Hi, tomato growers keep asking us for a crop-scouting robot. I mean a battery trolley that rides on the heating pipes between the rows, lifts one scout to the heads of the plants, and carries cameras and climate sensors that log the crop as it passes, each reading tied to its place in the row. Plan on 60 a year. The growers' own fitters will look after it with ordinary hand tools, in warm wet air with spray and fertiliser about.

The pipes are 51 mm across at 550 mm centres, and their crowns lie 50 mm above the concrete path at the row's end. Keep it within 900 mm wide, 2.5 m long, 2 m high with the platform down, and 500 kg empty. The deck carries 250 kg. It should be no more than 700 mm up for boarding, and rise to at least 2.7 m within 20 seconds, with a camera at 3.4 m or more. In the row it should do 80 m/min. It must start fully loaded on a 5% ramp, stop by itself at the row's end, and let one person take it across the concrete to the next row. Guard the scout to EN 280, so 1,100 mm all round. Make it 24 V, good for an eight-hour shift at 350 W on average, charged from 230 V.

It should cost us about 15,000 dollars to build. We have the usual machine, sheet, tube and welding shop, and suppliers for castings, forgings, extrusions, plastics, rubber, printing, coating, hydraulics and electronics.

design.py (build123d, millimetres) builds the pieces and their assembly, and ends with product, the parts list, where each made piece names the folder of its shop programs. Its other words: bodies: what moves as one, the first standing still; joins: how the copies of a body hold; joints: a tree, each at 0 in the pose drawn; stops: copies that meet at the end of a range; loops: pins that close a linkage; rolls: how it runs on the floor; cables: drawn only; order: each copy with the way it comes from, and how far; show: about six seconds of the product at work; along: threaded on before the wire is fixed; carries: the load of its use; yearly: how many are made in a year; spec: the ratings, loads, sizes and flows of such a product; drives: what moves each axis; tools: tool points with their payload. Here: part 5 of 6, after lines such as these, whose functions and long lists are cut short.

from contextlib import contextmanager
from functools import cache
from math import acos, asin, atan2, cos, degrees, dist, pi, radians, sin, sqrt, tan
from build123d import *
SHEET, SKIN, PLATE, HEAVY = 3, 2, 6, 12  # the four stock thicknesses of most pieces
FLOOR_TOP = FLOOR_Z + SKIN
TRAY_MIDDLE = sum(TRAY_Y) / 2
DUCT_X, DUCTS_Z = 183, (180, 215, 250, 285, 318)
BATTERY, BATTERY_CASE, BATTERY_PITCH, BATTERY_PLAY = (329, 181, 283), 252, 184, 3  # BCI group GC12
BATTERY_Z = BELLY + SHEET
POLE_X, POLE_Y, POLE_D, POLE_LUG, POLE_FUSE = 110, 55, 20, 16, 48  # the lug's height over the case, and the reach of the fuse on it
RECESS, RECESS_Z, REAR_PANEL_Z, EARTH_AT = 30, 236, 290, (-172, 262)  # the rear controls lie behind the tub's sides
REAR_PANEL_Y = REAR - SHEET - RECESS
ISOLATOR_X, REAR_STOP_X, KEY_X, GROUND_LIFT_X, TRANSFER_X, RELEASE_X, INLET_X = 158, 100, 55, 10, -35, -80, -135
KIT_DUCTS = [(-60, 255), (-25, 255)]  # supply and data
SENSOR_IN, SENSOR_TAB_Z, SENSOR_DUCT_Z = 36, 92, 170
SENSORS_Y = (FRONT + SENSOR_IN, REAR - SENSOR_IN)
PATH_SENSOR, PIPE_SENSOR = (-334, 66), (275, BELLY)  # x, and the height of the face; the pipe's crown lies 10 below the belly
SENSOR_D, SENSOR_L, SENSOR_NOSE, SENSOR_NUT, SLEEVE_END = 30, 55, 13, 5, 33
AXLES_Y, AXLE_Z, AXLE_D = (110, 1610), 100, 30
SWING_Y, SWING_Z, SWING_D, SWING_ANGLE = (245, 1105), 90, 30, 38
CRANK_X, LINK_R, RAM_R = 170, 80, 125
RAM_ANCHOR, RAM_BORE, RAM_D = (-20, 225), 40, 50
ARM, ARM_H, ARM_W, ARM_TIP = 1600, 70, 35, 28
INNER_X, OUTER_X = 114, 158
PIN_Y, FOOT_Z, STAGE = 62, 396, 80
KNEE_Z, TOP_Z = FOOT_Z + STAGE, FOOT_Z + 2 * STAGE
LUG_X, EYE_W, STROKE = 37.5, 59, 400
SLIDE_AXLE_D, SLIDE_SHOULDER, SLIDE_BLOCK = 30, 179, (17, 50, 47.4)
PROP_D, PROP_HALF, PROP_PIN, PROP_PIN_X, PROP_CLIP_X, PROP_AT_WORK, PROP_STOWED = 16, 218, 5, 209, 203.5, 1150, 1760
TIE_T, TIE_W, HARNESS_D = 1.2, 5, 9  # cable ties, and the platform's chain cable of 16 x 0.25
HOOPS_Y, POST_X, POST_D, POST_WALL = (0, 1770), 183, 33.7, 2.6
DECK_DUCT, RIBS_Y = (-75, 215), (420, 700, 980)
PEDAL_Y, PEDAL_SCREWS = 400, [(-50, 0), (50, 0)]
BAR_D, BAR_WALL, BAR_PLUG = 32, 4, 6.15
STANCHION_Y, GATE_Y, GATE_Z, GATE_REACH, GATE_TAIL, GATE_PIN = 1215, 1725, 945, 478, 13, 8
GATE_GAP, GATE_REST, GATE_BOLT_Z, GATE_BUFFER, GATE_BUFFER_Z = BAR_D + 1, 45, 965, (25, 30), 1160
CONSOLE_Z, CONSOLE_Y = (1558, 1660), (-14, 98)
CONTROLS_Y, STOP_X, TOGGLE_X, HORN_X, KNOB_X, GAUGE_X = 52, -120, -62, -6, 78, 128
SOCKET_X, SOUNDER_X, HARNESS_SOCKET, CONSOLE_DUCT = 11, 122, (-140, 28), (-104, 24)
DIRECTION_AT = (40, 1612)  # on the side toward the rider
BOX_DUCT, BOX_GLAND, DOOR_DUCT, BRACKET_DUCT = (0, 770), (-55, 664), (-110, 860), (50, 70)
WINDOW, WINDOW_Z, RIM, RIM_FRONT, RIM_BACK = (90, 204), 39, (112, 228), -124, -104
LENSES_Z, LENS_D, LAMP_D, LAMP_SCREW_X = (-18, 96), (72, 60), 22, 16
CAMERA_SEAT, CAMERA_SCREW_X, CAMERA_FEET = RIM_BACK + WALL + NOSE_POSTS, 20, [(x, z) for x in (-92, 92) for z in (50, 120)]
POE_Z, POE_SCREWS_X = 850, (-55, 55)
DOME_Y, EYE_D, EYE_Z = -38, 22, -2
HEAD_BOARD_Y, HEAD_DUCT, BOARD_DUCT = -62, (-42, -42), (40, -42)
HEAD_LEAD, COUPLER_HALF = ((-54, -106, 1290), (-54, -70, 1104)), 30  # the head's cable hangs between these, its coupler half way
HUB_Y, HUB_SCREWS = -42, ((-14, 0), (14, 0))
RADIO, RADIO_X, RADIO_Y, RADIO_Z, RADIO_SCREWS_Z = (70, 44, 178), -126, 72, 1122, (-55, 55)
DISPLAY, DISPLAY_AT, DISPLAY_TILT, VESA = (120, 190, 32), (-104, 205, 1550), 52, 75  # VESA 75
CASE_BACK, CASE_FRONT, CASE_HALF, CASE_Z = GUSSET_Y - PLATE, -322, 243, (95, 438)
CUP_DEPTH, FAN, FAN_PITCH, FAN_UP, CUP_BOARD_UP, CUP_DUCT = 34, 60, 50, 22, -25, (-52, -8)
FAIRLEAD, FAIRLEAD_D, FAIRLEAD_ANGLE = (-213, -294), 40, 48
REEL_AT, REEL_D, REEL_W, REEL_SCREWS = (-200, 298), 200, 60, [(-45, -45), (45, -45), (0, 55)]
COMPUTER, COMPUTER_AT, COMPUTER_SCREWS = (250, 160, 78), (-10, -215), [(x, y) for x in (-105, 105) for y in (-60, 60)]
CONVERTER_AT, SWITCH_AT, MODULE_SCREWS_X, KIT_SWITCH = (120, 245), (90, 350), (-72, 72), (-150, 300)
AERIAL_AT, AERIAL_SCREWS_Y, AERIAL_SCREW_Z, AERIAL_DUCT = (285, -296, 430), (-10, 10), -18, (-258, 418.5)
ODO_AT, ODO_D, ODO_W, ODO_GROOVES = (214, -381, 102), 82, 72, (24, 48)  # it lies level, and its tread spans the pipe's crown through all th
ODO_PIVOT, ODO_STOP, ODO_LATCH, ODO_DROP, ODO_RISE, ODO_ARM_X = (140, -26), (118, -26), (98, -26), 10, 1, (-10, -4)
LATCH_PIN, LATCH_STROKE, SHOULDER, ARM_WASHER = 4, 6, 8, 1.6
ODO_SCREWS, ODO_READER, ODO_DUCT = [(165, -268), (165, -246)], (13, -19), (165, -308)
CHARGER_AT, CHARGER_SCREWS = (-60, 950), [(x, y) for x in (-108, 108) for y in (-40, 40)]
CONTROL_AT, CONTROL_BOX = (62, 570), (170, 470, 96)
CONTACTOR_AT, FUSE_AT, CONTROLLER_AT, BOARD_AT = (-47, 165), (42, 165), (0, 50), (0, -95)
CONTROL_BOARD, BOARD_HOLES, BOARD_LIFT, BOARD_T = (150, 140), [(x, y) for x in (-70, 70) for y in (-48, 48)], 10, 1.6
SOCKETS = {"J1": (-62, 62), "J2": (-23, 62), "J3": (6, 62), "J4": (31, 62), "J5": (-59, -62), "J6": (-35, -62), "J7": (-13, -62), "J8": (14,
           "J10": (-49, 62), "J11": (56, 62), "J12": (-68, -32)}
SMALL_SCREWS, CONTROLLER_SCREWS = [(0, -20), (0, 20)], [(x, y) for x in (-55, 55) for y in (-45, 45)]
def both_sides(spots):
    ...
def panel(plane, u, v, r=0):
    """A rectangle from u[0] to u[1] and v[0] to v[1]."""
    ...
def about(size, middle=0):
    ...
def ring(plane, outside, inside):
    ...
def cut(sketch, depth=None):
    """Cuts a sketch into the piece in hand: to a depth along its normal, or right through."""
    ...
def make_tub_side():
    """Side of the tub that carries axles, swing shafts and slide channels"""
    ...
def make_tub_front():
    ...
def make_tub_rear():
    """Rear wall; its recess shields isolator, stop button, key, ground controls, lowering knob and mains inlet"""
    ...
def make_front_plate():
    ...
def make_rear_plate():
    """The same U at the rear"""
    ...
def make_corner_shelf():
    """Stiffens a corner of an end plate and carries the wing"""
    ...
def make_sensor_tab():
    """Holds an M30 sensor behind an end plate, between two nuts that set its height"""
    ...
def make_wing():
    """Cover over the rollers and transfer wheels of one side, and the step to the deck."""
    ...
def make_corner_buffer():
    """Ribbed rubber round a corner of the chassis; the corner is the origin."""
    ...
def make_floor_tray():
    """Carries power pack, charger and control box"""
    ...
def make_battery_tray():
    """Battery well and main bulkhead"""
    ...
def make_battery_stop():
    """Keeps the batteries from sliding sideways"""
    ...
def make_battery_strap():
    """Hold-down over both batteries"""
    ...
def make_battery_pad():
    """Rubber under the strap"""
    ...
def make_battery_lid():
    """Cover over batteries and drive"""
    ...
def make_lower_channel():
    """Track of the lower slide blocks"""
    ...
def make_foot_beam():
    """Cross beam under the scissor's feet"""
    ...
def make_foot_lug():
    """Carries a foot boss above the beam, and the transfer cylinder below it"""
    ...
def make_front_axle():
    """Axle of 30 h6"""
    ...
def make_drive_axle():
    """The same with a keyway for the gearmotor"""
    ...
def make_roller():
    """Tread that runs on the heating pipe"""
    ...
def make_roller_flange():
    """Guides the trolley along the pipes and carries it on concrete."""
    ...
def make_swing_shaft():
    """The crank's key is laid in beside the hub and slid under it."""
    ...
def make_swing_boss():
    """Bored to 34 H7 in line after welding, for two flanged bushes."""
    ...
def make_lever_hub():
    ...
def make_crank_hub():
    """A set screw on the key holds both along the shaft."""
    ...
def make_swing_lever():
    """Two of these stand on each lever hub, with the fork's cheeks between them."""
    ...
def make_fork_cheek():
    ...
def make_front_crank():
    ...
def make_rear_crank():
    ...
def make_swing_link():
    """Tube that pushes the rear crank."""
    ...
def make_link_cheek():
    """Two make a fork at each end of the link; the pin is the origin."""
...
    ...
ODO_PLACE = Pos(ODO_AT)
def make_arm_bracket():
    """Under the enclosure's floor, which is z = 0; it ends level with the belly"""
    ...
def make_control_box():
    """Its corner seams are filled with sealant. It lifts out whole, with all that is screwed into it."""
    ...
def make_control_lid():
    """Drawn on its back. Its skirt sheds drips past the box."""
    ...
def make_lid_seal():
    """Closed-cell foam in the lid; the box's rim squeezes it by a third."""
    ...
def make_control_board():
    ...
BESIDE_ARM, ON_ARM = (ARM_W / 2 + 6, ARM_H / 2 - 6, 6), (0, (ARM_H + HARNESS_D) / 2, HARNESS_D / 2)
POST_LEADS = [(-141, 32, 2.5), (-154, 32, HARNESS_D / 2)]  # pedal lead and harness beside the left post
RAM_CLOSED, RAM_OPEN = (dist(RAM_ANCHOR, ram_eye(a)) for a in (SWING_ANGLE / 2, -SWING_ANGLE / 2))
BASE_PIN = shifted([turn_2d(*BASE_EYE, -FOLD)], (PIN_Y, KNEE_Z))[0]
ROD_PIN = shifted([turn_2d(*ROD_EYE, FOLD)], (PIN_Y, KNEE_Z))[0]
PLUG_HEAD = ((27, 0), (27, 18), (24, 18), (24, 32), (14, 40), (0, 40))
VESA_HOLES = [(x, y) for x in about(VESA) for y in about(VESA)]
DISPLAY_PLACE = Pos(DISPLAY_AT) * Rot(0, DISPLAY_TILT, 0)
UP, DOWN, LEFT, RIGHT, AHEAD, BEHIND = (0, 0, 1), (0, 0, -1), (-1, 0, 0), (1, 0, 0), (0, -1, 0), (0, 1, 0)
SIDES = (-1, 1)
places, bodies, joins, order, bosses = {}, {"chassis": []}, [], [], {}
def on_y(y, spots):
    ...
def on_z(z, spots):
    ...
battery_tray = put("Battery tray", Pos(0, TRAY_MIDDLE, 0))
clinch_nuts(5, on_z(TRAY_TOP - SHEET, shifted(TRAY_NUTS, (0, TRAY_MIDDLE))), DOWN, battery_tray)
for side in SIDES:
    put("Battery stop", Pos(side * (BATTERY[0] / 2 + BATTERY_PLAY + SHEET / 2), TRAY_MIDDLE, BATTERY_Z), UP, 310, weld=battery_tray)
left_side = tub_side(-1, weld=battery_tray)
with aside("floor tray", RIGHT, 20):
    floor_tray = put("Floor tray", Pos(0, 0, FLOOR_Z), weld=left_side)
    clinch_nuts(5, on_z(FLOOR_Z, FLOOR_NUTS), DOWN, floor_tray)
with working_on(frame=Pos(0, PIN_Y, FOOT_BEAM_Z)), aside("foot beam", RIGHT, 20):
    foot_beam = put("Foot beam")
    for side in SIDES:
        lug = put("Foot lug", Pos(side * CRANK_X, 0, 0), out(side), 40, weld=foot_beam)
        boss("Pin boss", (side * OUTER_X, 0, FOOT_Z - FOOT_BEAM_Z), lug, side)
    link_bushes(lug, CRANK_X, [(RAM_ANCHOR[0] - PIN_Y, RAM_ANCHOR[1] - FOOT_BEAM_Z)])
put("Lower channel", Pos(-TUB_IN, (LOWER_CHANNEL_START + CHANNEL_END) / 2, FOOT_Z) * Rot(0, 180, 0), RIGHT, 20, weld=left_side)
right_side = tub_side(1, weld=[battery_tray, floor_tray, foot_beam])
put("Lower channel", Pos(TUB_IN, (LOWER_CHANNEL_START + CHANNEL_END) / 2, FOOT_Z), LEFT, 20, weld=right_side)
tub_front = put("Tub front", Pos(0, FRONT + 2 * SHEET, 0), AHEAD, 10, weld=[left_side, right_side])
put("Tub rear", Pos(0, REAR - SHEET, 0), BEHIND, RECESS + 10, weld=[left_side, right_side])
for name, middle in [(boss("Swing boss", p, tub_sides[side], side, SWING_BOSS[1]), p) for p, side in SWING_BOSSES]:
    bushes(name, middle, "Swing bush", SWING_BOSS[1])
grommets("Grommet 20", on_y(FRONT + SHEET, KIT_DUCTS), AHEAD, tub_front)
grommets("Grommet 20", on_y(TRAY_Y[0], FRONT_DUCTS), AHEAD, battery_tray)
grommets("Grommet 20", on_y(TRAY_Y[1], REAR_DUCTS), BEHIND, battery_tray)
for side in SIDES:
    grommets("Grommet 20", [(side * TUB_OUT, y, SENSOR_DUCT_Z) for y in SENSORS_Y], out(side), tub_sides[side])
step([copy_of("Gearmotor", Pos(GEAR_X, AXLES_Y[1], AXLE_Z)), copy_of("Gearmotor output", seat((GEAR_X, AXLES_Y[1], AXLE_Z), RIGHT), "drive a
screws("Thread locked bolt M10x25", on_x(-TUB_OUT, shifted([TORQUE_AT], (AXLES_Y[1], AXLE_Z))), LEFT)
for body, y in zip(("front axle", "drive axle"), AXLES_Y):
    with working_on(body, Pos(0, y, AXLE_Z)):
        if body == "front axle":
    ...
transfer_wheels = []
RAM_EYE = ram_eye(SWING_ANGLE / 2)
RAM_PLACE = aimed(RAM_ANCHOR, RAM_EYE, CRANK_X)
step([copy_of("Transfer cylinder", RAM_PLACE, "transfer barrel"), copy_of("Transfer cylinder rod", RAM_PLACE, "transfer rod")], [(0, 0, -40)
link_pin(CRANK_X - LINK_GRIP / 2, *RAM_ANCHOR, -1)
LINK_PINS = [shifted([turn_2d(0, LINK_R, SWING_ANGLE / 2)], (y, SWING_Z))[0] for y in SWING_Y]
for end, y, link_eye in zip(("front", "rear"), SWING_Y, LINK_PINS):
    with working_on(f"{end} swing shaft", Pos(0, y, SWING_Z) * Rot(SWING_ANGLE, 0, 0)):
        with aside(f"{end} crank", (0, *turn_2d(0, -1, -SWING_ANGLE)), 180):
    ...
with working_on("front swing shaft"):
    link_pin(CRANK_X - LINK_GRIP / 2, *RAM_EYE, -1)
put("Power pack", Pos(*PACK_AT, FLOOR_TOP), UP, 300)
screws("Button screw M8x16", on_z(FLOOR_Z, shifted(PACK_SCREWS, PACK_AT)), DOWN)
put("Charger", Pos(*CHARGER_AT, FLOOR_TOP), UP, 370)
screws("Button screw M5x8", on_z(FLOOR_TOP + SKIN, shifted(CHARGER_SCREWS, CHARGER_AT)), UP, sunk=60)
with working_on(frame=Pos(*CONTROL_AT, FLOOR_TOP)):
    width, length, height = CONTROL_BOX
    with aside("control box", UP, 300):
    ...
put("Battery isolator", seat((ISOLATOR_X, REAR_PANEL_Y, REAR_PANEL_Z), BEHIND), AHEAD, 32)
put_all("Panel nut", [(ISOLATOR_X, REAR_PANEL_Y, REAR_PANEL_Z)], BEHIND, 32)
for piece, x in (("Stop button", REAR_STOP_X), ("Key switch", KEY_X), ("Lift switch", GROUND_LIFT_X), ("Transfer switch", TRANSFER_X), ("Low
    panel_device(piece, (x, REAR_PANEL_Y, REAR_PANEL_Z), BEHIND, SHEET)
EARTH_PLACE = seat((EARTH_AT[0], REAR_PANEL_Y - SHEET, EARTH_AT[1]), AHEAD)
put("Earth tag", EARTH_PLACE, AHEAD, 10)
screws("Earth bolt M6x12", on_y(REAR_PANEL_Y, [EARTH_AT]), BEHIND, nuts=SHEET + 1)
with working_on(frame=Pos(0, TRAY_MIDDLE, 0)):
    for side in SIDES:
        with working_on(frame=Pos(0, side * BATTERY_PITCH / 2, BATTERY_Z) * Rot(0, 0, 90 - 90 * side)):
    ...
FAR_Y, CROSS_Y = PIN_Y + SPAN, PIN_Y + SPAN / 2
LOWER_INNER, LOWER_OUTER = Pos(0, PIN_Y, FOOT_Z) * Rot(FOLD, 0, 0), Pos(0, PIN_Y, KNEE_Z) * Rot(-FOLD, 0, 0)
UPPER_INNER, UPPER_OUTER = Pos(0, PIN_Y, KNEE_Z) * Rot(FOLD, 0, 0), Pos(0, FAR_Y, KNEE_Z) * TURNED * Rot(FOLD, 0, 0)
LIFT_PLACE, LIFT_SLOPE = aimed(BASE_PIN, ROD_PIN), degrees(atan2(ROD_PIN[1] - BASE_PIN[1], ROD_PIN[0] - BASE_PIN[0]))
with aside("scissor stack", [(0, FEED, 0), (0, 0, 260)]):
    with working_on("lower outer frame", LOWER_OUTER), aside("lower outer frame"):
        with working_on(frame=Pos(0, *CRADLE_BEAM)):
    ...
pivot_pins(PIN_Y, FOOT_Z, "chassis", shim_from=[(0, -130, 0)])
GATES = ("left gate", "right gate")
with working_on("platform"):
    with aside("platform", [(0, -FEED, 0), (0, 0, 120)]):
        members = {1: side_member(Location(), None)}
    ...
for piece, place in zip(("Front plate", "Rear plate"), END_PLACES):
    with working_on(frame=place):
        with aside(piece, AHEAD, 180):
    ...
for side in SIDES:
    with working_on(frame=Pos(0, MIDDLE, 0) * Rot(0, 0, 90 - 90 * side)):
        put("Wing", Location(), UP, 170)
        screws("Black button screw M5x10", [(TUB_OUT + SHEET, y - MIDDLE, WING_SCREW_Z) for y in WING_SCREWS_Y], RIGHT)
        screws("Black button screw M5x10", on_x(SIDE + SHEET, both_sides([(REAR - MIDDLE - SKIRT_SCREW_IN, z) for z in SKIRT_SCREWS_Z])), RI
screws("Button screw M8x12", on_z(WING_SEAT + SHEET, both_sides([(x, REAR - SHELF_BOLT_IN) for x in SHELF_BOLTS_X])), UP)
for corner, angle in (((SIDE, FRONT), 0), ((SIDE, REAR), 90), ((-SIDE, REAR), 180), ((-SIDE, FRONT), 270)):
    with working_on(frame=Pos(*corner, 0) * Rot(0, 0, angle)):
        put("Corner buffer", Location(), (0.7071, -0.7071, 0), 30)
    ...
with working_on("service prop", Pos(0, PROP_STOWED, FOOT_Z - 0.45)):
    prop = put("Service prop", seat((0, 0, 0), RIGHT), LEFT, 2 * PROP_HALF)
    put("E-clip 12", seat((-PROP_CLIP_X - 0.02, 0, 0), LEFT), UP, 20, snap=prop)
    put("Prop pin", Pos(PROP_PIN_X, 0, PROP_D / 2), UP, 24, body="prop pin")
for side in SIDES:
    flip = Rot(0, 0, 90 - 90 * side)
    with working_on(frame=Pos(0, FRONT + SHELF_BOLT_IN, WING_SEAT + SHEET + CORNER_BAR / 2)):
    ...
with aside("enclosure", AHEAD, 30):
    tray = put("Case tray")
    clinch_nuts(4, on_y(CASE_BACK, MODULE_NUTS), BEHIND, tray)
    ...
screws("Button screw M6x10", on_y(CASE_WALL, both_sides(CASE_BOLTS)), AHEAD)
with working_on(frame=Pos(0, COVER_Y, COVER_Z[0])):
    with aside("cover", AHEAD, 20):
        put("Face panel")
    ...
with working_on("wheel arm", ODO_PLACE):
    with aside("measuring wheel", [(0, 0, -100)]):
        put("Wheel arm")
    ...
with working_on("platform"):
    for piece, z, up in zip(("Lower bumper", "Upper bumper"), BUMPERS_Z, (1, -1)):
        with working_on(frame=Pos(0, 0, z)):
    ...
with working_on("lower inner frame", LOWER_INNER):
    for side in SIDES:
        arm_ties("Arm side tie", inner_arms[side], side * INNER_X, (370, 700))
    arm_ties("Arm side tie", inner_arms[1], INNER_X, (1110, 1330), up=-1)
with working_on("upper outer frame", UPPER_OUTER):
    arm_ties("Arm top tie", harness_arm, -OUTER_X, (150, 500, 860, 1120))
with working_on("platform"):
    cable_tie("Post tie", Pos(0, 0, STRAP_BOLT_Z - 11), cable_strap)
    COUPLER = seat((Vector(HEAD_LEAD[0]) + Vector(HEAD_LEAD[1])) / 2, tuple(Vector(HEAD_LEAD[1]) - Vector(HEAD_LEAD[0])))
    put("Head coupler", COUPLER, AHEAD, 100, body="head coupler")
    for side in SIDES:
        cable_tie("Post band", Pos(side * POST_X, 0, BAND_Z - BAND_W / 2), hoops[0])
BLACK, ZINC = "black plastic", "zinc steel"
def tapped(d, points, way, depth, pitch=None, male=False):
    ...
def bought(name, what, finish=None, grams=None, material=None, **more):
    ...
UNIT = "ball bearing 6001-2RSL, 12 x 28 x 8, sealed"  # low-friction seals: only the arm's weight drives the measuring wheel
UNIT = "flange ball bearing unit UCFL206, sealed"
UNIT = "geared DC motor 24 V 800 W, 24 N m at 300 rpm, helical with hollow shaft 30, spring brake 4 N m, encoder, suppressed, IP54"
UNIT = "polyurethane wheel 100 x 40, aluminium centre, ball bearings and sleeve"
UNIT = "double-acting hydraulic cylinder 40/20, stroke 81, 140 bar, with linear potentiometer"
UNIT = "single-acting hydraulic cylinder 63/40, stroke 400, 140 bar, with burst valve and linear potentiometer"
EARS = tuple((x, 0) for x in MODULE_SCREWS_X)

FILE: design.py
MODULES = {  # size, screws, thread, cooling fins, ears
    "Charger": ((200, 120, 65), tuple(CHARGER_SCREWS), 5, 12, True), "Contactor": ((50, 60, 66), tuple(SMALL_SCREWS), 4), "Main fuse": ((40, 70, 36), tuple(SMALL_SCREWS), 4),
    "Motor controller": ((130, 110, 46), tuple(CONTROLLER_SCREWS), 4, 10), "Computer": (COMPUTER, tuple(COMPUTER_SCREWS), 5, 20),
    "Converter": ((130, 76, 40), EARS, 4, 8, True), "Network switch": ((130, 76, 32), EARS, 4, 0, True),
    "PoE switch": ((130, 76, 32), tuple((x, 0) for x in POE_SCREWS_X), 4), "Camera hub": ((104, 26, 16), HUB_SCREWS, 3)}
for name, what, finish, grams in (
        ("Charger", "battery charger 230 V to 24 V 15 A, with mains fuse and drive-inhibit contact, IP65", "aluminium", 2200), ("Contactor", "main contactor 24 V 150 A, coil 0.5 A", BLACK, 430),
        ("Main fuse", "fuse block 32 V with negative bar: 125 A main, 20 A charge, 15 A kit, 5 A control", BLACK, 160), ("Motor controller", "DC motor controller 24 V 110 A, RS-485, with low-voltage cut-out", "black paint", 600),
        ("Computer", "fanless GPU computer 12 V 60 W with solid-state storage", "#2b2b2b paint", 2900), ("Converter", "isolated DC-DC converter 24 V to 12 V 120 W and 48 V 60 W, with hold-up, on-off input and low-voltage cut-out", "aluminium", 600),
        ("Network switch", "Ethernet switch and RS-485 gateway 12 V 5 W", "#3b4b6b paint", 350), ("PoE switch", "PoE Ethernet switch 48 V 60 W, with RS-485 port", "#3b4b6b paint", 380),
        ("Camera hub", "three-camera encoder with PoE splitter 48 V to 5 V and 12 V 6 W, RS-485 port", "aluminium", 35)):
    _, spots, d, *_ = MODULES[name]
    bought(name, what, finish, grams, "aluminium", **({} if MODULES[name][-1] is True else {"threads": tapped(d, on_z(0, spots), UP, 12)}))
for name, what, finish in (
        ("Stop button", "emergency stop button 22 mm, two NC contacts, 24 V 6 A", "#d0202a plastic"), ("Key switch", "key switch 22 mm, two contacts, 24 V 6 A", BLACK),
        ("Transfer switch", "toggle switch out-off-in 22 mm, spring return, 24 V", BLACK), ("Direction switch", "toggle switch forward-off-reverse 22 mm, 24 V", BLACK),
        ("Harness socket", "keyed socket M23 with its plug, 16 poles, 24 V, IP67", BLACK),
        ("Charging inlet", "mains inlet 230 V 10 A, IP65", BLACK), ("Lift switch", "toggle switch up-off-down 22 mm, spring return, 24 V", "#b03a30 plastic"),
        ("Horn button", "push button 22 mm, 24 V", BLACK), ("Speed knob", "contactless speed knob 22 mm, 5 V", BLACK), ("Charge gauge", "charge and hour gauge 24 V", "#55555a plastic"),
        ("Service socket", "service socket with cap, 22 mm", BLACK), ("Tilt buzzer", "buzzer 24 V 0.5 W", "#55555a plastic"),
        ("Kit switch", "round rocker switch 22 mm, 24 V, IP65", BLACK), ("Lowering knob", "pull knob with Bowden cable, 22 mm", "#d0202a plastic")):
    bought(name, what, finish, 45, "PA6", threads=tapped(22, [(0, 0, 0)], DOWN, 16, 1, True))
bought("Panel nut", "ring nut M22 x 1", BLACK, 3, "PA6", threads=tapped(22, [(0, 0, 0)], UP, 6, 1))
bought("Battery isolator", "battery isolator switch 24 V 150 A, with key", "#d0202a plastic", 160, "PA6", threads=tapped(22, [(0, 0, 0)], UP, 12, 1, True))
SENSOR_THREAD = tapped(SENSOR_D, [(0, 0, SENSOR_NOSE)], UP, SENSOR_L - SENSOR_NOSE, 1.5, True)
bought("Path sensor", "ultrasonic floor sensor M30, 30 to 300 mm, 24 V", "#6b3a14 plastic", 130, "PBT-GF30", threads=SENSOR_THREAD)
bought("Pipe sensor", "inductive pipe sensor M30, flush, long range 22 mm, 24 V", "nickel", 130, "brass", threads=SENSOR_THREAD)
bought("Sensor nut", "thin nut M30 x 1.5", "nickel", 14, "brass", threads=tapped(SENSOR_D, [(0, 0, 0)], UP, 5, 1.5))
bought("Foot switch", "inductive foot switch 24 V, IP67", "stainless steel", 700, "stainless steel 304", threads=tapped(5, on_z(0, PEDAL_SCREWS), UP, 12))
CAMERA_THREADS = tapped(4, [(x, 0, 0) for x in about(2 * CAMERA_SCREW_X)], UP, 10)
bought("Panorama camera", "8K 360 degree camera, PoE 48 V 12 W, IP67", "#141414 plastic", 420, "aluminium", threads=CAMERA_THREADS)
bought("Inspection camera", "colour inspection camera, PoE 48 V 5 W, IP67", "#141414 plastic", 300, "aluminium", threads=CAMERA_THREADS)
bought("Camera lamp", "LED spot lamp 48 V 2 W, IP67", "#202020 plastic", 40, "aluminium", threads=tapped(4, on_z(0, both_sides([(LAMP_SCREW_X, 0)])), UP, 10))
bought("Head camera", "bullet camera 5 V 1 W, IP67", "#8c8c90 paint", 25, "aluminium")
bought("Light sensor", "PAR light sensor with diffuser dome, 5 V", "white plastic", 30, "acrylic")
bought("Radio", "outdoor Wi-Fi radio, PoE 48 V 8 W", "#a8a8a2 plastic", 480, "ASA",
       threads=tapped(5, [(-RADIO[0] / 2, 0, z) for z in RADIO_SCREWS_Z], RIGHT, 12) + tapped(6, [(x, 0, RADIO[2] / 2 + 20) for x in (-15, 3)], DOWN, 10))
bought("Radio aerial", "Wi-Fi aerial 2.4 and 5 GHz", BLACK, 25, "ASA", threads=tapped(6, [(0, 0, 0)], DOWN, 8, male=True))
bought("Stub aerial", "stub aerial, LTE", BLACK, 15, "ASA", threads=tapped(6, [(0, 0, 0)], DOWN, 12, male=True))
bought("Touch display", "7 inch touch display, PoE 48 V 10 W, IP65", BLACK, 750, "PC", threads=tapped(4, on_z(-DISPLAY[2] / 2, VESA_HOLES), UP, 10))
bought("Ball mount", "double-ball display mount, VESA 75", "black paint", 480, "aluminium")
bought("Cable reel", "spring cable reel 3 m with slip ring, 48 V 3 A and Ethernet", BLACK, 2200, "PA6", threads=tapped(6, on_z(0, REEL_SCREWS), UP, 14))
UNIT = "spring index plunger M6, pin 4, stroke 6, with rest position"
bought("Index plunger", UNIT, "blackened steel", 10, "steel", threads=tapped(6, [(0, 0, 0)], DOWN, PLATE, male=True))
bought("Index pin", UNIT, BLACK, 6, "steel")
bought("Fan", "fan 60 mm 12 V 2 W", BLACK, 45, "PBT-GF30")
bought("Encoder head", "magnetic encoder head 5 V", BLACK, 5, "aluminium", threads=tapped(3, [(0, 0, 0)], UP, 3.5))
bought("Magnet ring", "encoder ring of magnetic rubber, 64 poles, press-in", "black rubber", 10, "rubber NBR")


# ================================================================ axes
def hinge(name, on, moves, y, z, x=0, axis=RIGHT, **more):
    return {"name": name, "type": "hinge", "on": on, "moves": moves, "at": [x, y, z], "axis": list(axis), **more}


def slide(name, on, moves, place, stroke):
    return {"name": name, "type": "slide", "on": on, "moves": moves, "at": list(place.position), "axis": list((place * Pos(BEHIND)).position - place.position), "range": [0, stroke]}


def pin(first, second, y, z, x=0):
    return {"between": [first, second], "at": [x, y, z], "axis": list(RIGHT)}


ODO_AXIS = list(LEFT)
ODO_PIN = (ODO_PLACE * Pos(sum(ODO_ARM_X) / 2, *ODO_PIVOT)).position
TOUCH_DOWN = 40  # of the transfer cylinder: its wheels meet the concrete
ON_PIPE = 4.5  # of the wheel arm: the measuring wheel meets the pipe that the treads run on, with 13 of fall to spare
GATE_STOP = (GATE_BUFFER_Z - GATE_BUFFER[0] / 2 - GATE_Z, GATE_Y + GATE_BUFFER[1] + POST_D / 2 - HOOPS_Y[1])
GATE_OPEN = round(degrees(acos(BAR_D / 2 / dist(GATE_STOP, (0, 0))) - atan2(GATE_STOP[1], GATE_STOP[0])), 1)  # short of upright, so that the bar falls shut
SHOE_X = SLIDE_SHOULDER + SLIDE_BLOCK[0] / 2
joints = [
    hinge("travel", "chassis", "drive axle", AXLES_Y[1], AXLE_Z),
    hinge("front axle", "chassis", "front axle", AXLES_Y[0], AXLE_Z),
    hinge("scissor foot", "chassis", "lower inner frame", PIN_Y, FOOT_Z),
    hinge("lower cross", "lower inner frame", "lower outer frame", CROSS_Y, FOOT_Z + STAGE / 2),
    hinge("front knee", "lower outer frame", "upper inner frame", PIN_Y, KNEE_Z),
    hinge("upper cross", "upper inner frame", "upper outer frame", CROSS_Y, KNEE_Z + STAGE / 2),
    hinge("platform pivot", "upper outer frame", "platform", PIN_Y, TOP_Z),
    hinge("cylinder foot", "lower outer frame", "lift barrel", *BASE_PIN),
    slide("lift", "lift barrel", "lift rod", LIFT_PLACE, STROKE),
    *[hinge(body, "lower outer frame" if stage == "lower" else "upper inner frame", body, FAR_Y, z, side * SHOE_X) for body, stage, side, z in SHOES],
    # The prop is drawn out of its stowage here, and pushed in again at PROP_AT_WORK, where it holds the deck at 2900; only the first move is listed
    {"name": "service prop", "type": "slide", "on": "chassis", "moves": "service prop", "at": [0, PROP_STOWED, FOOT_Z], "axis": list(LEFT), "range": [0, 2 * PROP_HALF],
     "after": {"prop pin": 24}, "comes_out": True, "holds_by": ["Prop pin-1", "Service prop-1"]},
    {"name": "prop pin", "type": "slide", "on": "chassis", "moves": "prop pin", "at": [PROP_PIN_X, PROP_STOWED, FOOT_Z], "axis": list(UP), "range": [0, 24], "loose": True},
    hinge("front swing", "chassis", "front swing shaft", SWING_Y[0], SWING_Z),
    hinge("rear swing", "chassis", "rear swing shaft", SWING_Y[1], SWING_Z),
    hinge("swing link", "front swing shaft", "swing link", *LINK_PINS[0], CRANK_X),
    hinge("transfer foot", "chassis", "transfer barrel", *RAM_ANCHOR, CRANK_X),
    slide("transfer", "transfer barrel", "transfer rod", RAM_PLACE, RAM_OPEN - RAM_CLOSED),  # past TOUCH_DOWN its wheels raise the trolley, 50 in all
    *[hinge(wheel, shaft, wheel, y, z, x, axis) for wheel, shaft, (x, y, z), axis in transfer_wheels],
    hinge("wheel arm", "chassis", "wheel arm", ODO_PIN.Y, ODO_PIN.Z, ODO_PIN.X, ODO_AXIS, range=[-ODO_DROP, ODO_RISE], after={"wheel latch": LATCH_STROKE},
          holds_by=["Index pin-1", "Wheel arm-1"]),
    {"name": "wheel latch", "type": "slide", "on": "chassis", "moves": "wheel latch", "at": list(places["Index pin"][0].position), "axis": ODO_AXIS, "range": [0, LATCH_STROKE],
     "holds_by": ["Index plunger-1", "Index pin-1"]},
    hinge("measuring wheel", "wheel arm", "measuring wheel", *ODO_AT[1:], ODO_AT[0], ODO_AXIS),
    *[hinge(gate, "platform", gate, GATE_Y, GATE_Z, side * POST_X, LEFT, range=[0, GATE_OPEN], holds_by="hand") for side, gate in zip(SIDES, GATES)],
    {"name": "head coupler", "type": "ball", "on": "platform", "moves": "head coupler", "at": list((COUPLER * Pos(0, 0, -COUPLER_HALF)).position), "axis": list(UP), "slack": True},  # it hangs in the head's cable
]
loops = [
    pin("lower inner frame", "upper outer frame", FAR_Y, KNEE_Z),
    pin("lift rod", "upper inner frame", *ROD_PIN),
    *[{**pin("chassis" if stage == "lower" else "platform", body, FAR_Y + e, z, side * SHOE_X), "type": "slot", "along": list(BEHIND)} for body, stage, side, z in SHOES for e in (-20, 20)],
    pin("swing link", "rear swing shaft", *LINK_PINS[1], CRANK_X),
    pin("transfer rod", "front swing shaft", *RAM_EYE, CRANK_X),
]


# ================================================================ cables and hoses
# Supply rails
#   24 V main    two 12 V batteries in series, with a fuse of 150 A on the plus pole and the isolator in the minus lead;
#                fuse 125 A, contactor, 25 mm2: pump 100 A, motor controller 110 A for 10 s, and held to 25 A while the pump runs
#   24 V control fuse 5 A, 1 mm2: control board (its regulator gives 5 V, 0.2 A), and through its two safety relays valves, brake and contactor coil
#   24 V AUX     fuse 1 A on the board, 0.25 mm2: stop loops, switches, sensors, gauge, buzzer and service socket
#   24 V kit     fuse 15 A, 2.5 mm2, ahead of the contactor: the converter gives 12 V 10 A (computer, switch, fan, climate board)
#                and 48 V 1.25 A, which goes up the black cable to the PoE switch (cameras, lamp, head, radio, display)
#   230 V        inlet to the charger, 2 A, fused there; the inlet's earth has its own bolt in the bare rear wall of the tub;
#                the charger's 24 V 15 A goes to the fuse block, fuse 20 A
#   return       battery minus and isolator to the motor controller, and from there to the pump and to the fuse block's negative bar
# Oil (thermoplastic hoses SAE 100R7)
#   pump, 4/3 valve (carry-over), check valve, lift cylinder: 250 kg need 104 bar; the lowering valve, or its pull knob, lets it down
#   the lift switches work pump and lowering valve only; they spring back to off, and the buzzer sounds while the platform sinks
#   the pump stops where the pressure passes that of 300 kg at the present height (125 bar folded, 70 at mid height); the relief valve opens at 140
#   the transfer switch, on the rear panel and out of a rider's reach, alone works the 4/3 valve, and only with the platform down and the floor in sight;
#   while either pipe sensor sees a pipe, a transistor on the board holds the valve's OUT coil off, whatever the controller asks
# Travel
#   the direction switch chooses the way, the knob the speed, and the foot switch is held to run; the computer may ask for less, never for more
#   0.4 m/s at most off the pipes, with the platform raised, and in the last 3 m of a row as the encoders count it: the brake then stops 690 kg in 0.1 m,
#   and the pipe sensors stand 134 ahead of the front axle and 194 behind the rear one; no travel while the charger is on the mains
# Drives and inputs
#   travel motor (42 A, 110 A peak)     motor controller, 2 x 10 mm2 in a sleeve; command lead from board J3
#   spring brake (1 A), motor encoder   board J4, brake and encoder lead
#   pump relay, lowering valve, 4/3 valve (0.8 A each)   four MOSFETs on board J5, valve lead 5 x 0.75; the pump takes the main rail
#   contactor coil (0.5 A)              a MOSFET on board J10
#   lift and transfer position, oil pressure   board J6, one lead each
#   floor sensor, front pipe sensor     board J7, one lead each; the tilt sensor is on the board
#   rear pipe sensor, charger's inhibit contact   board J11, one lead each
#   console, foot switch, buzzer        board J8 and J9, platform harness along the scissor arms to its socket under the console
#   ground lift switch, transfer switch board J2, rear panel lead
#   stop buttons and key switch         two loops, J2 and J8, one on the plus side of relay K1 and one on the minus side of K2, so that a short between them
#                                       blows the AUX fuse; the relays' force-guided contacts lie in series and are read back. Opening either loop
#                                       cuts motor and pump, shuts the valves and drops the brake, and the computer stays on
#   computer                            RS-485 from board J12 to the gateway: speed and stop requests down; lift height, row start and faults up
#   measuring wheel, LTE aerial         computer; lower climate board: RS-485 gateway; fan and kit switch: converter
#   head cameras, light sensor, upper climate board   camera hub, then the head cable to the PoE switch
def cable(d, *route, finish="black rubber", bend=4):
    """A run through corners, each rounded to bend diameters; a name in the route is the body that holds the corners after it."""
    corners, body = [], "chassis"
    for item in route:
        if isinstance(item, str):
            body = item
        else:
            corners.append((body, Vector(item)))
    legs = [b - a for (_, a), (_, b) in zip(corners, corners[1:])]
    ways = [leg.normalized() for leg in legs]
    spread = [0] + [tan(radians(a.get_angle(b)) / 2) for a, b in zip(ways, ways[1:])] + [0]
    room = [leg.length / (a + b + 1e-9) for leg, a, b in zip(legs, spread, spread[1:])]
    through = [(*corners[0], ways[0])]
    for k in range(1, len(legs)):
        body, corner = corners[k]
        reach = min(max(bend * d * spread[k], d), min(room[k - 1], room[k]) * spread[k])
        for point, way in ((corner - ways[k - 1] * reach, ways[k - 1]), (corner + ways[k] * reach, ways[k])):
            if (point - through[-1][1]).length > d / 4:
                through.append((body, point, way))
    if (corners[-1][1] - through[-1][1]).length <= d / 4:
        through.pop()
    through.append((*corners[-1], ways[-1]))
    return {"d": d, "finish": finish, "through": [[body, [round(v, 1) for v in point], [round(v, 3) for v in way]] for body, point, way in through]}


def placed(frame, *points):
    return [(frame * Pos(p)).position for p in points]


RED, GREY_LEAD, EARTH = "#b02020 rubber", "#77777a rubber", "#9cc020 rubber"

POLES_Y, POLE_Z = about(BATTERY_PITCH + 2 * POLE_Y, TRAY_MIDDLE), BATTERY_Z + BATTERY_CASE + POLE_LUG
CONTROL_PLACE = Pos(*CONTROL_AT, FLOOR_TOP) * Pos(*BOARD_AT, BOARD_LIFT + BOARD_T)


def plug(name, rise, beside=0):
    """Down into a socket of the control board."""
    x, y = SOCKETS[name]
    return placed(CONTROL_PLACE, (x + beside, y, rise), (x + beside, y, 0))


def up_the_foot(x, drop):
    """From the tub over the foot beam, round the foot pivot and on to the top of the first tie."""
    return [(x, 150, FOOT_Z - drop), (x, PIN_Y - 44, FOOT_Z - drop), "lower inner frame", *placed(LOWER_INNER, (x, -44, 31), (x, 260, 31))]


def beside_arm(side, along, up=1):
    """In the side ties of a lower inner arm."""
    return placed(LOWER_INNER, *[(side * (INNER_X - BESIDE_ARM[0]), u, up * BESIDE_ARM[1]) for u in along])


def up_the_post(x, y, foot=700):
    """Behind the camera box, over its hood and up beside the left post."""
    return [(x, 178, foot), (x, 178, 968), (x, y, 968), (x, y, 1440)]


CONSOLE_WIRE_Z = CONSOLE_Z[1] - 26
CONSOLE_ROW = (STOP_X, TOGGLE_X, HORN_X, KNOB_X, GAUGE_X)
REAR_ROW, REAR_WIRE_Y, REAR_BACK = (REAR_STOP_X, KEY_X, GROUND_LIFT_X, TRANSFER_X), REAR_PANEL_Y - 26, REAR_PANEL_Y - 34
SENSOR_TOP = SENSOR_L + 10
cables = [
    # batteries, isolator and charger
    cable(10, (-POLE_X, POLES_Y[0] + 10, POLE_Z), (-POLE_X, POLES_Y[1] - 10, POLE_Z)),
    cable(10, (POLE_X, POLES_Y[0] + POLE_FUSE, POLE_Z), (POLE_X, 1290, POLE_Z), (DUCT_X, 1290, POLE_Z), (DUCT_X, 1290, DUCTS_Z[2]), (DUCT_X, 1122, DUCTS_Z[2]), (100, 1122, DUCTS_Z[2]),
          (100, 1122, 150), (100, 885, 150), (100, 835, 108), (100, 795, 108), (100, 770, 98), finish=RED),
    cable(10, (POLE_X + 10, POLES_Y[1], POLE_Z), (DUCT_X, POLES_Y[1], POLE_Z - 6), (DUCT_X, 1530, DUCTS_Z[4]), (DUCT_X, 1660, DUCTS_Z[4]), (ISOLATOR_X, 1730, REAR_PANEL_Z + 10),
          (ISOLATOR_X, REAR_PANEL_Y - 36, REAR_PANEL_Z + 10)),
    cable(10, (ISOLATOR_X, REAR_PANEL_Y - 36, REAR_PANEL_Z - 10), (ISOLATOR_X, 1730, REAR_PANEL_Z - 10), (DUCT_X, 1630, DUCTS_Z[1]), (DUCT_X, 1122, DUCTS_Z[1]), (113, 1122, DUCTS_Z[1]),
          (113, 1122, 145), (113, 885, 145), (113, 840, 118), (113, 700, 118), (113, 675, 108)),
    cable(7, (INLET_X, REAR_BACK, REAR_PANEL_Z), (INLET_X, 1700, REAR_PANEL_Z), (-DUCT_X, 1620, DUCTS_Z[3]), (-DUCT_X, 830, DUCTS_Z[3]), (-DUCT_X, 830, 105), (-120, 830, 105), (-120, 890, 105)),
    cable(3, (INLET_X, REAR_WIRE_Y, REAR_PANEL_Z - 10), (INLET_X, REAR_WIRE_Y, EARTH_AT[1]), *placed(EARTH_PLACE, (INLET_X - EARTH_AT[0], 0, 2.2), (18, 0, 2.2)), finish=EARTH),
    cable(7, (40, 960, 100), (84, 960, 100), (84, 870, 124), (101, 825, 124), (101, 778, 124), (101, 750, 106)),
    cable(4, (40, 930, 100), (72, 930, 100), (72, 865, 112), (94, 825, 116), (94, 785, 116), (76, 765, 130), (76, 680, 142), *plug("J11", 62, -4), finish=GREY_LEAD),
    # in the control box
    cable(10, (84, 735, 88), (40, 735, 88), finish=RED),
    cable(10, (15, 705, 95), (15, 675, 95), finish=RED),
    cable(6, (95, 675, 88), (95, 700, 88)),
    cable(5, (92, 715, 106), (92, 715, 134), (0, 600, 134), *plug("J1", 54), finish=RED),
    cable(4, (30, 705, 122), (30, 680, 122), *plug("J10", 42), finish=GREY_LEAD),
    cable(5, (76, 565, 98), *plug("J3", 18), finish=GREY_LEAD),
    cable(5, *plug("J9", 22, -8)[::-1], *plug("J8", 22), finish=GREY_LEAD),
    # travel motor, its brake and encoder, and the rear panel
    cable(13, (60, 1707, DUCTS_Z[1]), (60, 1620, DUCTS_Z[1]), (-DUCT_X, 1620, DUCTS_Z[1]), (-DUCT_X, 1115, DUCTS_Z[1]), (54, 1115, 148), (54, 890, 148), (54, 840, 106), (54, 690, 106), (54, 675, 100)),
    cable(6, (168, 1706, 135), (168, 1650, 135), (168, 1570, DUCTS_Z[0] - 15), (-DUCT_X, 1570, DUCTS_Z[0]), (-DUCT_X, 1132, DUCTS_Z[0]), (61, 1132, 164), (61, 890, 164), (61, 840, 121),
          (61, 690, 124), (93, 560, 124), *plug("J4", 44), finish=GREY_LEAD),
    *[cable(4, (a - 10, REAR_WIRE_Y, REAR_PANEL_Z), (b + 10, REAR_WIRE_Y, REAR_PANEL_Z), finish=GREY_LEAD) for a, b in zip(REAR_ROW, REAR_ROW[1:])],
    cable(7, (KEY_X, REAR_BACK, REAR_PANEL_Z), (KEY_X, 1600, DUCTS_Z[2]), (-DUCT_X, 1600, DUCTS_Z[2]), (-DUCT_X, 1140, DUCTS_Z[2]), (47, 1140, 177), (47, 890, 177), (47, 840, 122),
          (47, 690, 124), *plug("J2", 44), finish=GREY_LEAD),
    # pump and valves
    cable(10, (8, 705, 122), (8, 660, 150), (30, 420, 150), (47, 365, 119), (47, 282, 119), (47, 282, 215), (-52, 282, 215), (-52, 390, 215), (-83, 390, 215), finish=RED),
    cable(10, (58, 565, 105), (58, 550, 108), (58, 510, 123), (58, 262, 123), (-105, 262, 140), (-105, 315, 140)),
    cable(7, *plug("J5", 28)[::-1], (3, 380, 108), (47, 365, 108), (47, 305, 108), (-30, 305, 108), (-30, 305, 236), (-30, 540, 232), (-58, 540, 232), finish=GREY_LEAD),
    cable(4, (-30, 560, 186), (-10, 560, 186), (-10, 318, 186), (20, 318, 113), (54, 318, 113), (54, 372, 113), *plug("J6", 36, -7), finish=GREY_LEAD),
    cable(5, (RELEASE_X, REAR_BACK, REAR_PANEL_Z), (RELEASE_X, 1700, REAR_PANEL_Z + 14), (-DUCT_X, 1600, DUCTS_Z[4]), (-DUCT_X, 720, DUCTS_Z[4]), (-190, 540, 300), (-190, 540, 222),
          (-152, 540, 222), bend=10),
    # sensors
    cable(5, (PIPE_SENSOR[0], SENSORS_Y[0], PIPE_SENSOR[1] + SENSOR_TOP), (PIPE_SENSOR[0], SENSORS_Y[0], SENSOR_DUCT_Z), (105, SENSORS_Y[0], SENSOR_DUCT_Z), (105, 230, 170), (105, 305, 103),
          (105, 372, 103), *plug("J7", 20, 4), finish=GREY_LEAD),
    cable(5, (PATH_SENSOR[0], SENSORS_Y[0], PATH_SENSOR[1] + SENSOR_TOP), (PATH_SENSOR[0], SENSORS_Y[0], SENSOR_DUCT_Z), (92, SENSORS_Y[0], SENSOR_DUCT_Z), (97, 230, 170), (97, 305, 107),
          (97, 360, 107), (60, 385, 98), *plug("J7", 18, -4), finish=GREY_LEAD),
    cable(5, (PIPE_SENSOR[0], SENSORS_Y[1], PIPE_SENSOR[1] + SENSOR_TOP), (PIPE_SENSOR[0], SENSORS_Y[1], SENSOR_DUCT_Z), (186, SENSORS_Y[1], SENSOR_DUCT_Z), (DUCT_X, 1700, DUCTS_Z[0]),
          (DUCT_X, 1515, DUCTS_Z[0]), (194, 1480, DUCTS_Z[0]), (194, 1330, DUCTS_Z[3]), (194, 1230, DUCTS_Z[3]), (DUCT_X, 1190, DUCTS_Z[3]), (DUCT_X, 1135, DUCTS_Z[3]), (126, 1135, DUCTS_Z[3]),
          (126, 1135, 140), (126, 885, 135), (113, 835, 105), (113, 788, 105), (135, 778, 105), (135, 560, 110), *plug("J11", 30, 4), finish=GREY_LEAD),
    cable(4, "transfer barrel", *placed(RAM_PLACE, (-RAM_D / 2, 80, 0), (-55, 80, 0)), "chassis", (115, 250, 190), (115, 305, 108), (115, 385, 108), (60, 396, 108), *plug("J6", 28, 7), finish=GREY_LEAD),
    cable(5, *plug("J6", 28)[::-1], (27, 430, 108), (90, 430, 108), (99, 380, 122), (99, 305, 122), (72, 250, 250), *up_the_foot(72, 44), *placed(LOWER_INNER, (93, 340, 21), (93, 720, 21), (70, 790, 31), (74, 850, 31)),
          "lift barrel", *placed(LIFT_PLACE, (74, 110, 0), (36.5, 110, 0)), finish=GREY_LEAD),
    # hoses
    cable(12, (-145, 575, 198), (-145, 575, 266), (-84, 430, 266), (-84, 250, 262), *up_the_foot(-83, 46), *beside_arm(-1, (330, 740)), *placed(LOWER_INNER, (-62, 885, 45)),
          "lift barrel", *placed(LIFT_PLACE, (-54, 80, -80), (-54, 80, -15))),
    *[cable(10, (x, 570, 198), (x, 570, 278), (x, 300, 278), (x, y + 60, 235), (x + 60, y, 222), "transfer barrel", *placed(RAM_PLACE, (-RAM_D / 2 - 11, port, 0)))
      for x, y, port in ((-122, 38, 58), (-102, 132, 152))],
    # platform harness: up the lower inner arm, round the rear knee, along the upper outer arm and through the top pivot
    cable(HARNESS_D, *plug("J9", 40, 2)[::-1], (112, 370, 120), (112, 300, 120), (84, 250, 250), *up_the_foot(84, 44), *beside_arm(1, (330, 850)), *beside_arm(1, (1000, 1400), -1),
          *placed(LOWER_INNER, (86, 1480, -29), (86, ARM + 56, -31)),
          "upper outer frame", *placed(UPPER_OUTER, (-OUTER_X, -53, 42), (-OUTER_X, 60, ON_ARM[1]), (-OUTER_X, 1290, ON_ARM[1]), (-130, 1350, 42), (-76, 1420, 26), (-76, 1530, 26), (-76, ARM, 0), (-20, ARM, 0)),
          "platform", (DECK_DUCT[0], PIN_Y, TOP_Z), (DECK_DUCT[0], 125, 579), (*DECK_DUCT, 579), (*DECK_DUCT, 660), *up_the_post(*POST_LEADS[1][:2]),
          (*HARNESS_SOCKET, 1495), (*HARNESS_SOCKET, CONSOLE_Z[0] - PLUG_HEAD[-1][1])),
    cable(7, "platform", (*HARNESS_SOCKET, CONSOLE_Z[0] + 34), (*HARNESS_SOCKET, 1605), (STOP_X - 4, CONTROLS_Y - 3, 1614), (STOP_X - 4, CONTROLS_Y - 3, CONSOLE_Z[1] - 34)),
    cable(5, "platform", (-55, PEDAL_Y - 60, 620), (-55, 270, 620), (-55, 200, 720), *up_the_post(*POST_LEADS[0][:2], 745), (*CONSOLE_DUCT, 1500), (*CONSOLE_DUCT, 1585),
          (TOGGLE_X - 3, CONTROLS_Y, CONSOLE_Z[1] - 34)),
    *[cable(4, "platform", (a + 10, CONTROLS_Y, CONSOLE_WIRE_Z), (b - 10, CONTROLS_Y, CONSOLE_WIRE_Z), finish=GREY_LEAD) for a, b in zip(CONSOLE_ROW, CONSOLE_ROW[1:])],
    *[cable(4, "platform", (a, CONTROLS_Y + y, CONSOLE_Z[1] - 34), (a, CONTROLS_Y + y, CONSOLE_Z[0] + 51), (b, CONTROLS_Y + y, CONSOLE_Z[0] + 51), (b, CONTROLS_Y + y, CONSOLE_Z[0] + 34),
            finish=GREY_LEAD) for a, b, y in ((TOGGLE_X + 5, SOCKET_X, 0), (STOP_X + 3, SOUNDER_X, 7))],
    cable(4, "platform", (DIRECTION_AT[0] + 10, CONSOLE_Y[1] - 26, DIRECTION_AT[1]), (KNOB_X, CONSOLE_Y[1] - 26, DIRECTION_AT[1]), (KNOB_X, CONSOLE_Y[1] - 26, CONSOLE_WIRE_Z),
          (KNOB_X, CONTROLS_Y + 10, CONSOLE_WIRE_Z), finish=GREY_LEAD),
    # front enclosure
    cable(8, (100, 730, 106), (100, 730, 156), (80, 440, 156), (64, 365, 112), (64, 318, 112), (78, 290, 140), (78, 225, 140), (KIT_DUCTS[0][0], 50, KIT_DUCTS[0][1]), *on_y(-111, KIT_DUCTS[:1]), (55, -111, KIT_DUCTS[0][1])),
    cable(5, *plug("J12", 16)[::-1], (-6, 360, 96), (56, 360, 104), (56, 305, 104), (72, 275, 111), (72, 225, 111), *on_y(50, KIT_DUCTS[1:]), *on_y(-97, KIT_DUCTS[1:]),
          (KIT_DUCTS[1][0], -97, 365), (25, -97, 365), finish=GREY_LEAD),
    cable(4, (CASE_HALF - 34, *KIT_SWITCH), (170, *KIT_SWITCH), (170, KIT_SWITCH[0], 260), (170, -119, 260), finish=GREY_LEAD),
    cable(6, (100, -100, 207), (100, -100, 150), (100, -135, 150), finish=RED),
    cable(5, (120, -95, 283), (120, -95, 312), finish=RED),
    cable(6, (25, -95, 335), (-10, -95, 335), (-10, -95, 150), (-10, -135, 150), finish=GREY_LEAD),
    cable(6, (50, -111, 360), (50, -190, 360), (-100, -190, 308), (-158, -190, 308), finish=GREY_LEAD),
    cable(6, (70, -119, 270), (70, -205, 270), (-60, -205, 288), (-158, -205, 288), finish=RED),
    *[cable(2, (30, -356, z + 6), (60, -356, z + 6), (90, -260, z), (90, -119, z), finish=core) for z, core in ((250, RED), (246, "black rubber"))],
    cable(4, (-18, -372.6, 222), (-18, -386, 222), (CUP_DUCT[0], -386, 226), (CUP_DUCT[0], -300, 226), (80, -170, 340), (80, -111, 340), finish=GREY_LEAD),
    cable(3, "wheel arm", *placed(ODO_PLACE, (-2.2, 20, -19), (-2.2, 60, -19), (-2.2, 73, -12.5)), "chassis", (185, ODO_DUCT[1], 88), (*ODO_DUCT, 80), (*ODO_DUCT, 135), (150, -260, 135), (115, -260, 135)),
    cable(3, (AERIAL_AT[0], AERIAL_AT[1] + 3, AERIAL_DUCT[1]), (AERIAL_AT[0], *AERIAL_DUCT), (200, *AERIAL_DUCT), (160, -280, 155), (115, -280, 155)),
    # the black cable to the camera box: with the platform down the reel has run home to its stop, and this last length stands slack;
    # as the platform rises it draws taut through the two bell mouths, and the reel pays out 2.4 m, which is left off
    cable(12, (*FAIRLEAD, 332), (*FAIRLEAD, 420), (*FAIRLEAD, 490), (-192, -215, 550), "platform", *placed(NOSE * Location(CABLE_EYE), (0, 0, 70), (0, 0, -6), (0, 0, -27)),
          (BOX_GLAND[0], -35, BOX_GLAND[1]), (BOX_GLAND[0], 38, BOX_GLAND[1]), (BOX_GLAND[0], 105, BOX_GLAND[1]), (BOX_GLAND[0], 42, 775), (BOX_GLAND[0], 42, 812), bend=12),
    # cameras, radio, display and sensor head
    cable(6, "platform", (30, -128, 690), (58, -128, 690), (58, -95, 738), (9, -10, 762), (9, 85, 762), (30, 85, 835), (30, 56, 835), finish=GREY_LEAD),
    cable(6, "platform", (30, -136, 815), (54, -136, 815), (50, -136, 772), (50, -70, 772), (-9, -25, 762), (-9, 85, 762), (-30, 85, 835), (-30, 56, 835), finish=GREY_LEAD),
    *[cable(2, "platform", *placed(NOSE, (x, -48, WINDOW_Z + LAMP_D / 2 - 2), (x, -48, LENSES_Z[1] - 30)), finish=core) for x, core in ((-12, RED), (12, "black rubber"))],
    cable(6, "platform", (-65, 40, 835), (-118, 40, 835), (-118, 110, 856), (-118, 166, 856), (-118, 166, 956), (-128, 22, 956), (-140, 22, 1060), (-147, 22, 1140),
          (RADIO_X - 4, 20, RADIO_Z + 50), (RADIO_X - 4, RADIO_Y - RADIO[1] / 2 - 5, RADIO_Z + 50)),
    cable(10, "platform", (-65, 40, 852), (-104, 40, 852), (-104, 236, 854), (-127, 236, 930), (-128, 110, 1050), (-122, 110, 1400), (-150, 190, 1400), (-150, 278, 1440),
          *placed(DISPLAY_PLACE, (20, 72, -60), (20, 72, -16))),
    cable(12, "platform", *placed(HEAD, (*HEAD_DUCT, -29), (*HEAD_DUCT, -85)), HEAD_LEAD[0], "head coupler", *placed(COUPLER, (0, 0, -COUPLER_HALF), (0, 0, COUPLER_HALF)),
          "platform", HEAD_LEAD[1], (-74, 30, 1175), (-104, 38, 1326), (-104, 135, 1326), (-108, 212, 866), (-108, 100, 868), (-45, 56, 868)),
    *[cable(3, "platform", *placed(HEAD, plane.offset(-24).origin, plane.offset(-40).origin, (x, HUB_Y, -13))) for plane, x in zip(EYES, (0, -14, 14))],
    cable(3, "platform", *placed(HEAD, (0, DOME_Y, 43), (0, DOME_Y, 28), (6, HUB_Y + 6, 5), (6, HUB_Y + 6, -13))),
    cable(3, "platform", *placed(HEAD, (*BOARD_DUCT, -29), (*BOARD_DUCT, -57), (-18, HEAD_BOARD_Y - 13, -57), (-18, HEAD_BOARD_Y - 13, -40.6))),
]


def with_sockets(name, shape):
    """A bought unit with a keyed socket sunk in its face wherever a lead's plug goes in."""
    to_unit = places[name][0].inverse()
    ends = [((to_unit * Pos(lead["through"][k][1])).position, lead["d"]) for lead in cables for k in (0, -1)]
    with BuildPart() as unit:
        add(shape)
        for point, d in ends:
            if shape.distance_to(point) < 0.5:
                mouth = Plane(point, z_dir=min(shape.faces(), key=lambda face: face.distance_to(point)).normal_at(point)).offset(1)
                cut(ring(mouth, d + 6, d + 2), -5)
                cut(panel(mouth, about(2), (d / 2 + 2, d / 2 + 4.5)), -5)
    return unit.part


if __name__ == "__main__":
    assembly = Compound(children=[
        places["Battery tray"][0] * make_battery_tray(),  # Battery tray-1
        *[at * make_battery_stop() for at in places["Battery stop"]],  # Battery stop
        *[at * make_tub_side() for at in places["Tub side"]],  # Tub side
        places["Floor tray"][0] * make_floor_tray(),  # Floor tray-1
        places["Foot beam"][0] * make_foot_beam(),  # Foot beam-1
        *[at * make_foot_lug() for at in places["Foot lug"]],  # Foot lug
        *[at * make_pin_boss() for at in places["Pin boss"]],  # Pin boss
        *[at * make_lower_channel() for at in places["Lower channel"]],  # Lower channel
        places["Tub front"][0] * make_tub_front(),  # Tub front-1
        places["Tub rear"][0] * make_tub_rear(),  # Tub rear-1
        *[at * make_swing_boss() for at in places["Swing boss"]],  # Swing boss
        places["Front axle"][0] * make_front_axle(),  # Front axle-1
        *[at * make_roller() for at in places["Roller"]],  # Roller
        *[at * make_roller_flange() for at in places["Roller flange"]],  # Roller flange
        places["Drive axle"][0] * make_drive_axle(),  # Drive axle-1
        *[at * make_link_pin() for at in places["Link pin"]],  # Link pin
        *[at * make_crank_hub() for at in places["Crank hub"]],  # Crank hub
        places["Front crank"][0] * make_front_crank(),  # Front crank-1
        *[at * make_swing_shaft() for at in places["Swing shaft"]],  # Swing shaft
        *[at * make_lever_hub() for at in places["Lever hub"]],  # Lever hub
        *[at * make_swing_lever() for at in places["Swing lever"]],  # Swing lever
        *[at * make_fork_cheek() for at in places["Fork cheek"]],  # Fork cheek
        places["Swing link"][0] * make_swing_link(),  # Swing link-1
        *[at * make_link_cheek() for at in places["Link cheek"]],  # Link cheek
        places["Rear crank"][0] * make_rear_crank(),  # Rear crank-1
        places["Control box"][0] * make_control_box(),  # Control box-1
        places["Control board"][0] * make_control_board(),  # Control board-1
        places["Control lid"][0] * make_control_lid(),  # Control lid-1
        places["Lid seal"][0] * make_lid_seal(),  # Lid seal-1
        places["Battery strap"][0] * make_battery_strap(),  # Battery strap-1
        places["Battery pad"][0] * make_battery_pad(),  # Battery pad-1
        places["Battery lid"][0] * make_battery_lid(),  # Battery lid-1
        places["Cradle beam"][0] * make_cradle_beam(),  # Cradle beam-1
        *[at * make_base_lug() for at in places["Base lug"]],  # Base lug
        *[at * make_cradle_plate() for at in places["Cradle plate"]],  # Cradle plate
        *[at * make_lifting_arm() for at in places["Lifting arm"]],  # Lifting arm
        *[at * make_slide_axle() for at in places["Slide axle"]],  # Slide axle
        *[at * make_knee_guard() for at in places["Knee guard"]],  # Knee guard
        *[at * make_rest_pad() for at in places["Rest pad"]],  # Rest pad
        *[at * make_scissor_arm() for at in places["Scissor arm"]],  # Scissor arm
        *[at * make_inner_tie() for at in places["Inner tie"]],  # Inner tie
        *[at * make_bush_boss() for at in places["Bush boss"]],  # Bush boss
        *[at * make_pivot_pin() for at in places["Pivot pin"]],  # Pivot pin
        places["Outer tie"][0] * make_outer_tie(),  # Outer tie-1
        places["Lug beam"][0] * make_lug_beam(),  # Lug beam-1
        *[at * make_rod_lug() for at in places["Rod lug"]],  # Rod lug
        *[at * make_arm_doubler() for at in places["Arm doubler"]],  # Arm doubler
        *[at * make_slide_block() for at in places["Slide block"]],  # Slide block
        *[at * make_prop_block() for at in places["Prop block"]],  # Prop block
        *[at * make_side_member() for at in places["Side member"]],  # Side member
        *[at * make_upper_channel() for at in places["Upper channel"]],  # Upper channel
        *[at * make_deck_rib() for at in places["Deck rib"]],  # Deck rib
        *[at * make_end_member() for at in places["End member"]],  # End member
        places["Deck spine"][0] * make_deck_spine(),  # Deck spine-1
        places["Front hoop"][0] * make_front_hoop(),  # Front hoop-1
        places["Rear hoop"][0] * make_rear_hoop(),  # Rear hoop-1
        *[at * make_rail_sleeve() for at in places["Rail sleeve"]],  # Rail sleeve
        *[at * make_clamp_sleeve() for at in places["Clamp sleeve"]],  # Clamp sleeve
        places["Rear panel"][0] * make_rear_panel(),  # Rear panel-1
        places["Rear toe board"][0] * make_rear_toe_board(),  # Rear toe board-1
        places["Console shell"][0] * make_console_shell(),  # Console shell-1
        *[at * make_console_end() for at in places["Console end"]],  # Console end
        places["Deck"][0] * make_deck(),  # Deck-1

        *[at * make_toe_board() for at in places["Toe board"]],  # Toe board
        *[at * make_entry_toe_board() for at in places["Entry toe board"]],  # Entry toe board
        places["Toe strip"][0] * make_toe_strip(),  # Toe strip-1
        places["Pivot plate"][0] * make_pivot_plate(),  # Pivot plate-1
        places["Harness plate"][0] * make_harness_plate(),  # Harness plate-1
        *[at * make_pivot_block() for at in places["Pivot block"]],  # Pivot block
        *[at * make_cross_bar() for at in places["Yellow bar"]],  # Yellow bar
        places["Top bar"][0] * make_cross_bar(),  # Top bar-1
        *[at * make_hand_rail() for at in places["Hand rail"]],  # Hand rail
        *[at * make_top_rail() for at in places["Top rail"]],  # Top rail
        *[at * make_rail_lug() for at in places["Rail lug"]],  # Rail lug
        *[at * make_knee_rail() for at in places["Knee rail"]],  # Knee rail
        *[at * make_stanchion() for at in places["Stanchion"]],  # Stanchion
        *[at * make_drop_bar() for at in places["Drop bar"]],  # Drop bar
        *[at * make_gate_fork() for at in places["Gate fork"]],  # Gate fork
        *[at * make_gate_cradle() for at in places["Gate cradle"]],  # Gate cradle
        places["Name plate"][0] * make_name_plate(),  # Name plate-1
        places["Console floor"][0] * make_console_floor(),  # Console floor-1
        places["Front plate"][0] * make_front_plate(),  # Front plate-1
        *[at * make_corner_shelf() for at in places["Corner shelf"]],  # Corner shelf
        *[at * make_sensor_tab() for at in places["Sensor tab"]],  # Sensor tab
        places["Rear plate"][0] * make_rear_plate(),  # Rear plate-1
        *[at * make_wing() for at in places["Wing"]],  # Wing
        *[at * make_corner_buffer() for at in places["Corner buffer"]],  # Corner buffer
        places["Service prop"][0] * make_service_prop(),  # Service prop-1
        *[at * make_corner_bar() for at in places["Corner bar"]],  # Corner bar
        *[at * make_crush_sleeve() for at in places["Crush sleeve"]],  # Crush sleeve
        *[at * make_bar_cheek() for at in places["Bar cheek"]],  # Bar cheek
        *[at * make_corner_stay() for at in places["Corner stay"]],  # Corner stay
        *[at * make_gusset_pad() for at in places["Gusset pad"]],  # Gusset pad
        *[at * make_gusset() for at in places["Gusset"]],  # Gusset
        places["Case tray"][0] * make_case_tray(),  # Case tray-1
        places["Case wrap"][0] * make_case_wrap(),  # Case wrap-1
        places["Case frame"][0] * make_case_frame(),  # Case frame-1
        places["Fairlead"][0] * make_fairlead(),  # Fairlead-1
        places["Arm bracket"][0] * make_arm_bracket(),  # Arm bracket-1
        places["Aerial bracket"][0] * make_aerial_bracket(),  # Aerial bracket-1
        places["Face panel"][0] * make_face_panel(),  # Face panel-1
        places["Intake cup"][0] * make_intake_cup(),  # Intake cup-1
        *[at * make_climate_board() for at in places["Climate board"]],  # Climate board
        places["Green disc"][0] * make_green_disc(),  # Green disc-1
        places["Intake filter"][0] * make_intake_filter(),  # Intake filter-1
        places["Left corner"][0] * make_left_corner(),  # Left corner-1
        places["Right corner"][0] * make_right_corner(),  # Right corner-1
        places["Wheel arm"][0] * make_wheel_arm(),  # Wheel arm-1
        places["Wheel axle"][0] * make_wheel_axle(),  # Wheel axle-1
        places["Measuring wheel"][0] * make_measuring_wheel(),  # Measuring wheel-1
        places["Lower bumper"][0] * make_lower_bumper(),  # Lower bumper-1
        *[at * make_inner_clamp() for at in places["Inner clamp"]],  # Inner clamp
        *[at * make_outer_clamp() for at in places["Outer clamp"]],  # Outer clamp
        *[at * make_clamp_spacer() for at in places["Clamp spacer"]],  # Clamp spacer
        places["Upper bumper"][0] * make_upper_bumper(),  # Upper bumper-1
        places["Camera box"][0] * make_camera_box(),  # Camera box-1
        places["Vent filter"][0] * make_vent_filter(),  # Vent filter-1
        places["Vent hood"][0] * make_vent_hood(),  # Vent hood-1
        places["Camera bracket"][0] * make_camera_bracket(),  # Camera bracket-1
        places["Camera housing"][0] * make_camera_housing(),  # Camera housing-1
        places["Cable eye"][0] * make_cable_eye(),  # Cable eye-1
        places["Window gasket"][0] * make_window_gasket(),  # Window gasket-1
        places["Camera window"][0] * make_camera_window(),  # Camera window-1
        places["Box door"][0] * make_box_door(),  # Box door-1
        places["Head shell"][0] * make_head_shell(),  # Head shell-1
        places["Lens bezel"][0] * make_lens_bezel(),  # Lens bezel-1
        places["Head base"][0] * make_head_base(),  # Head base-1
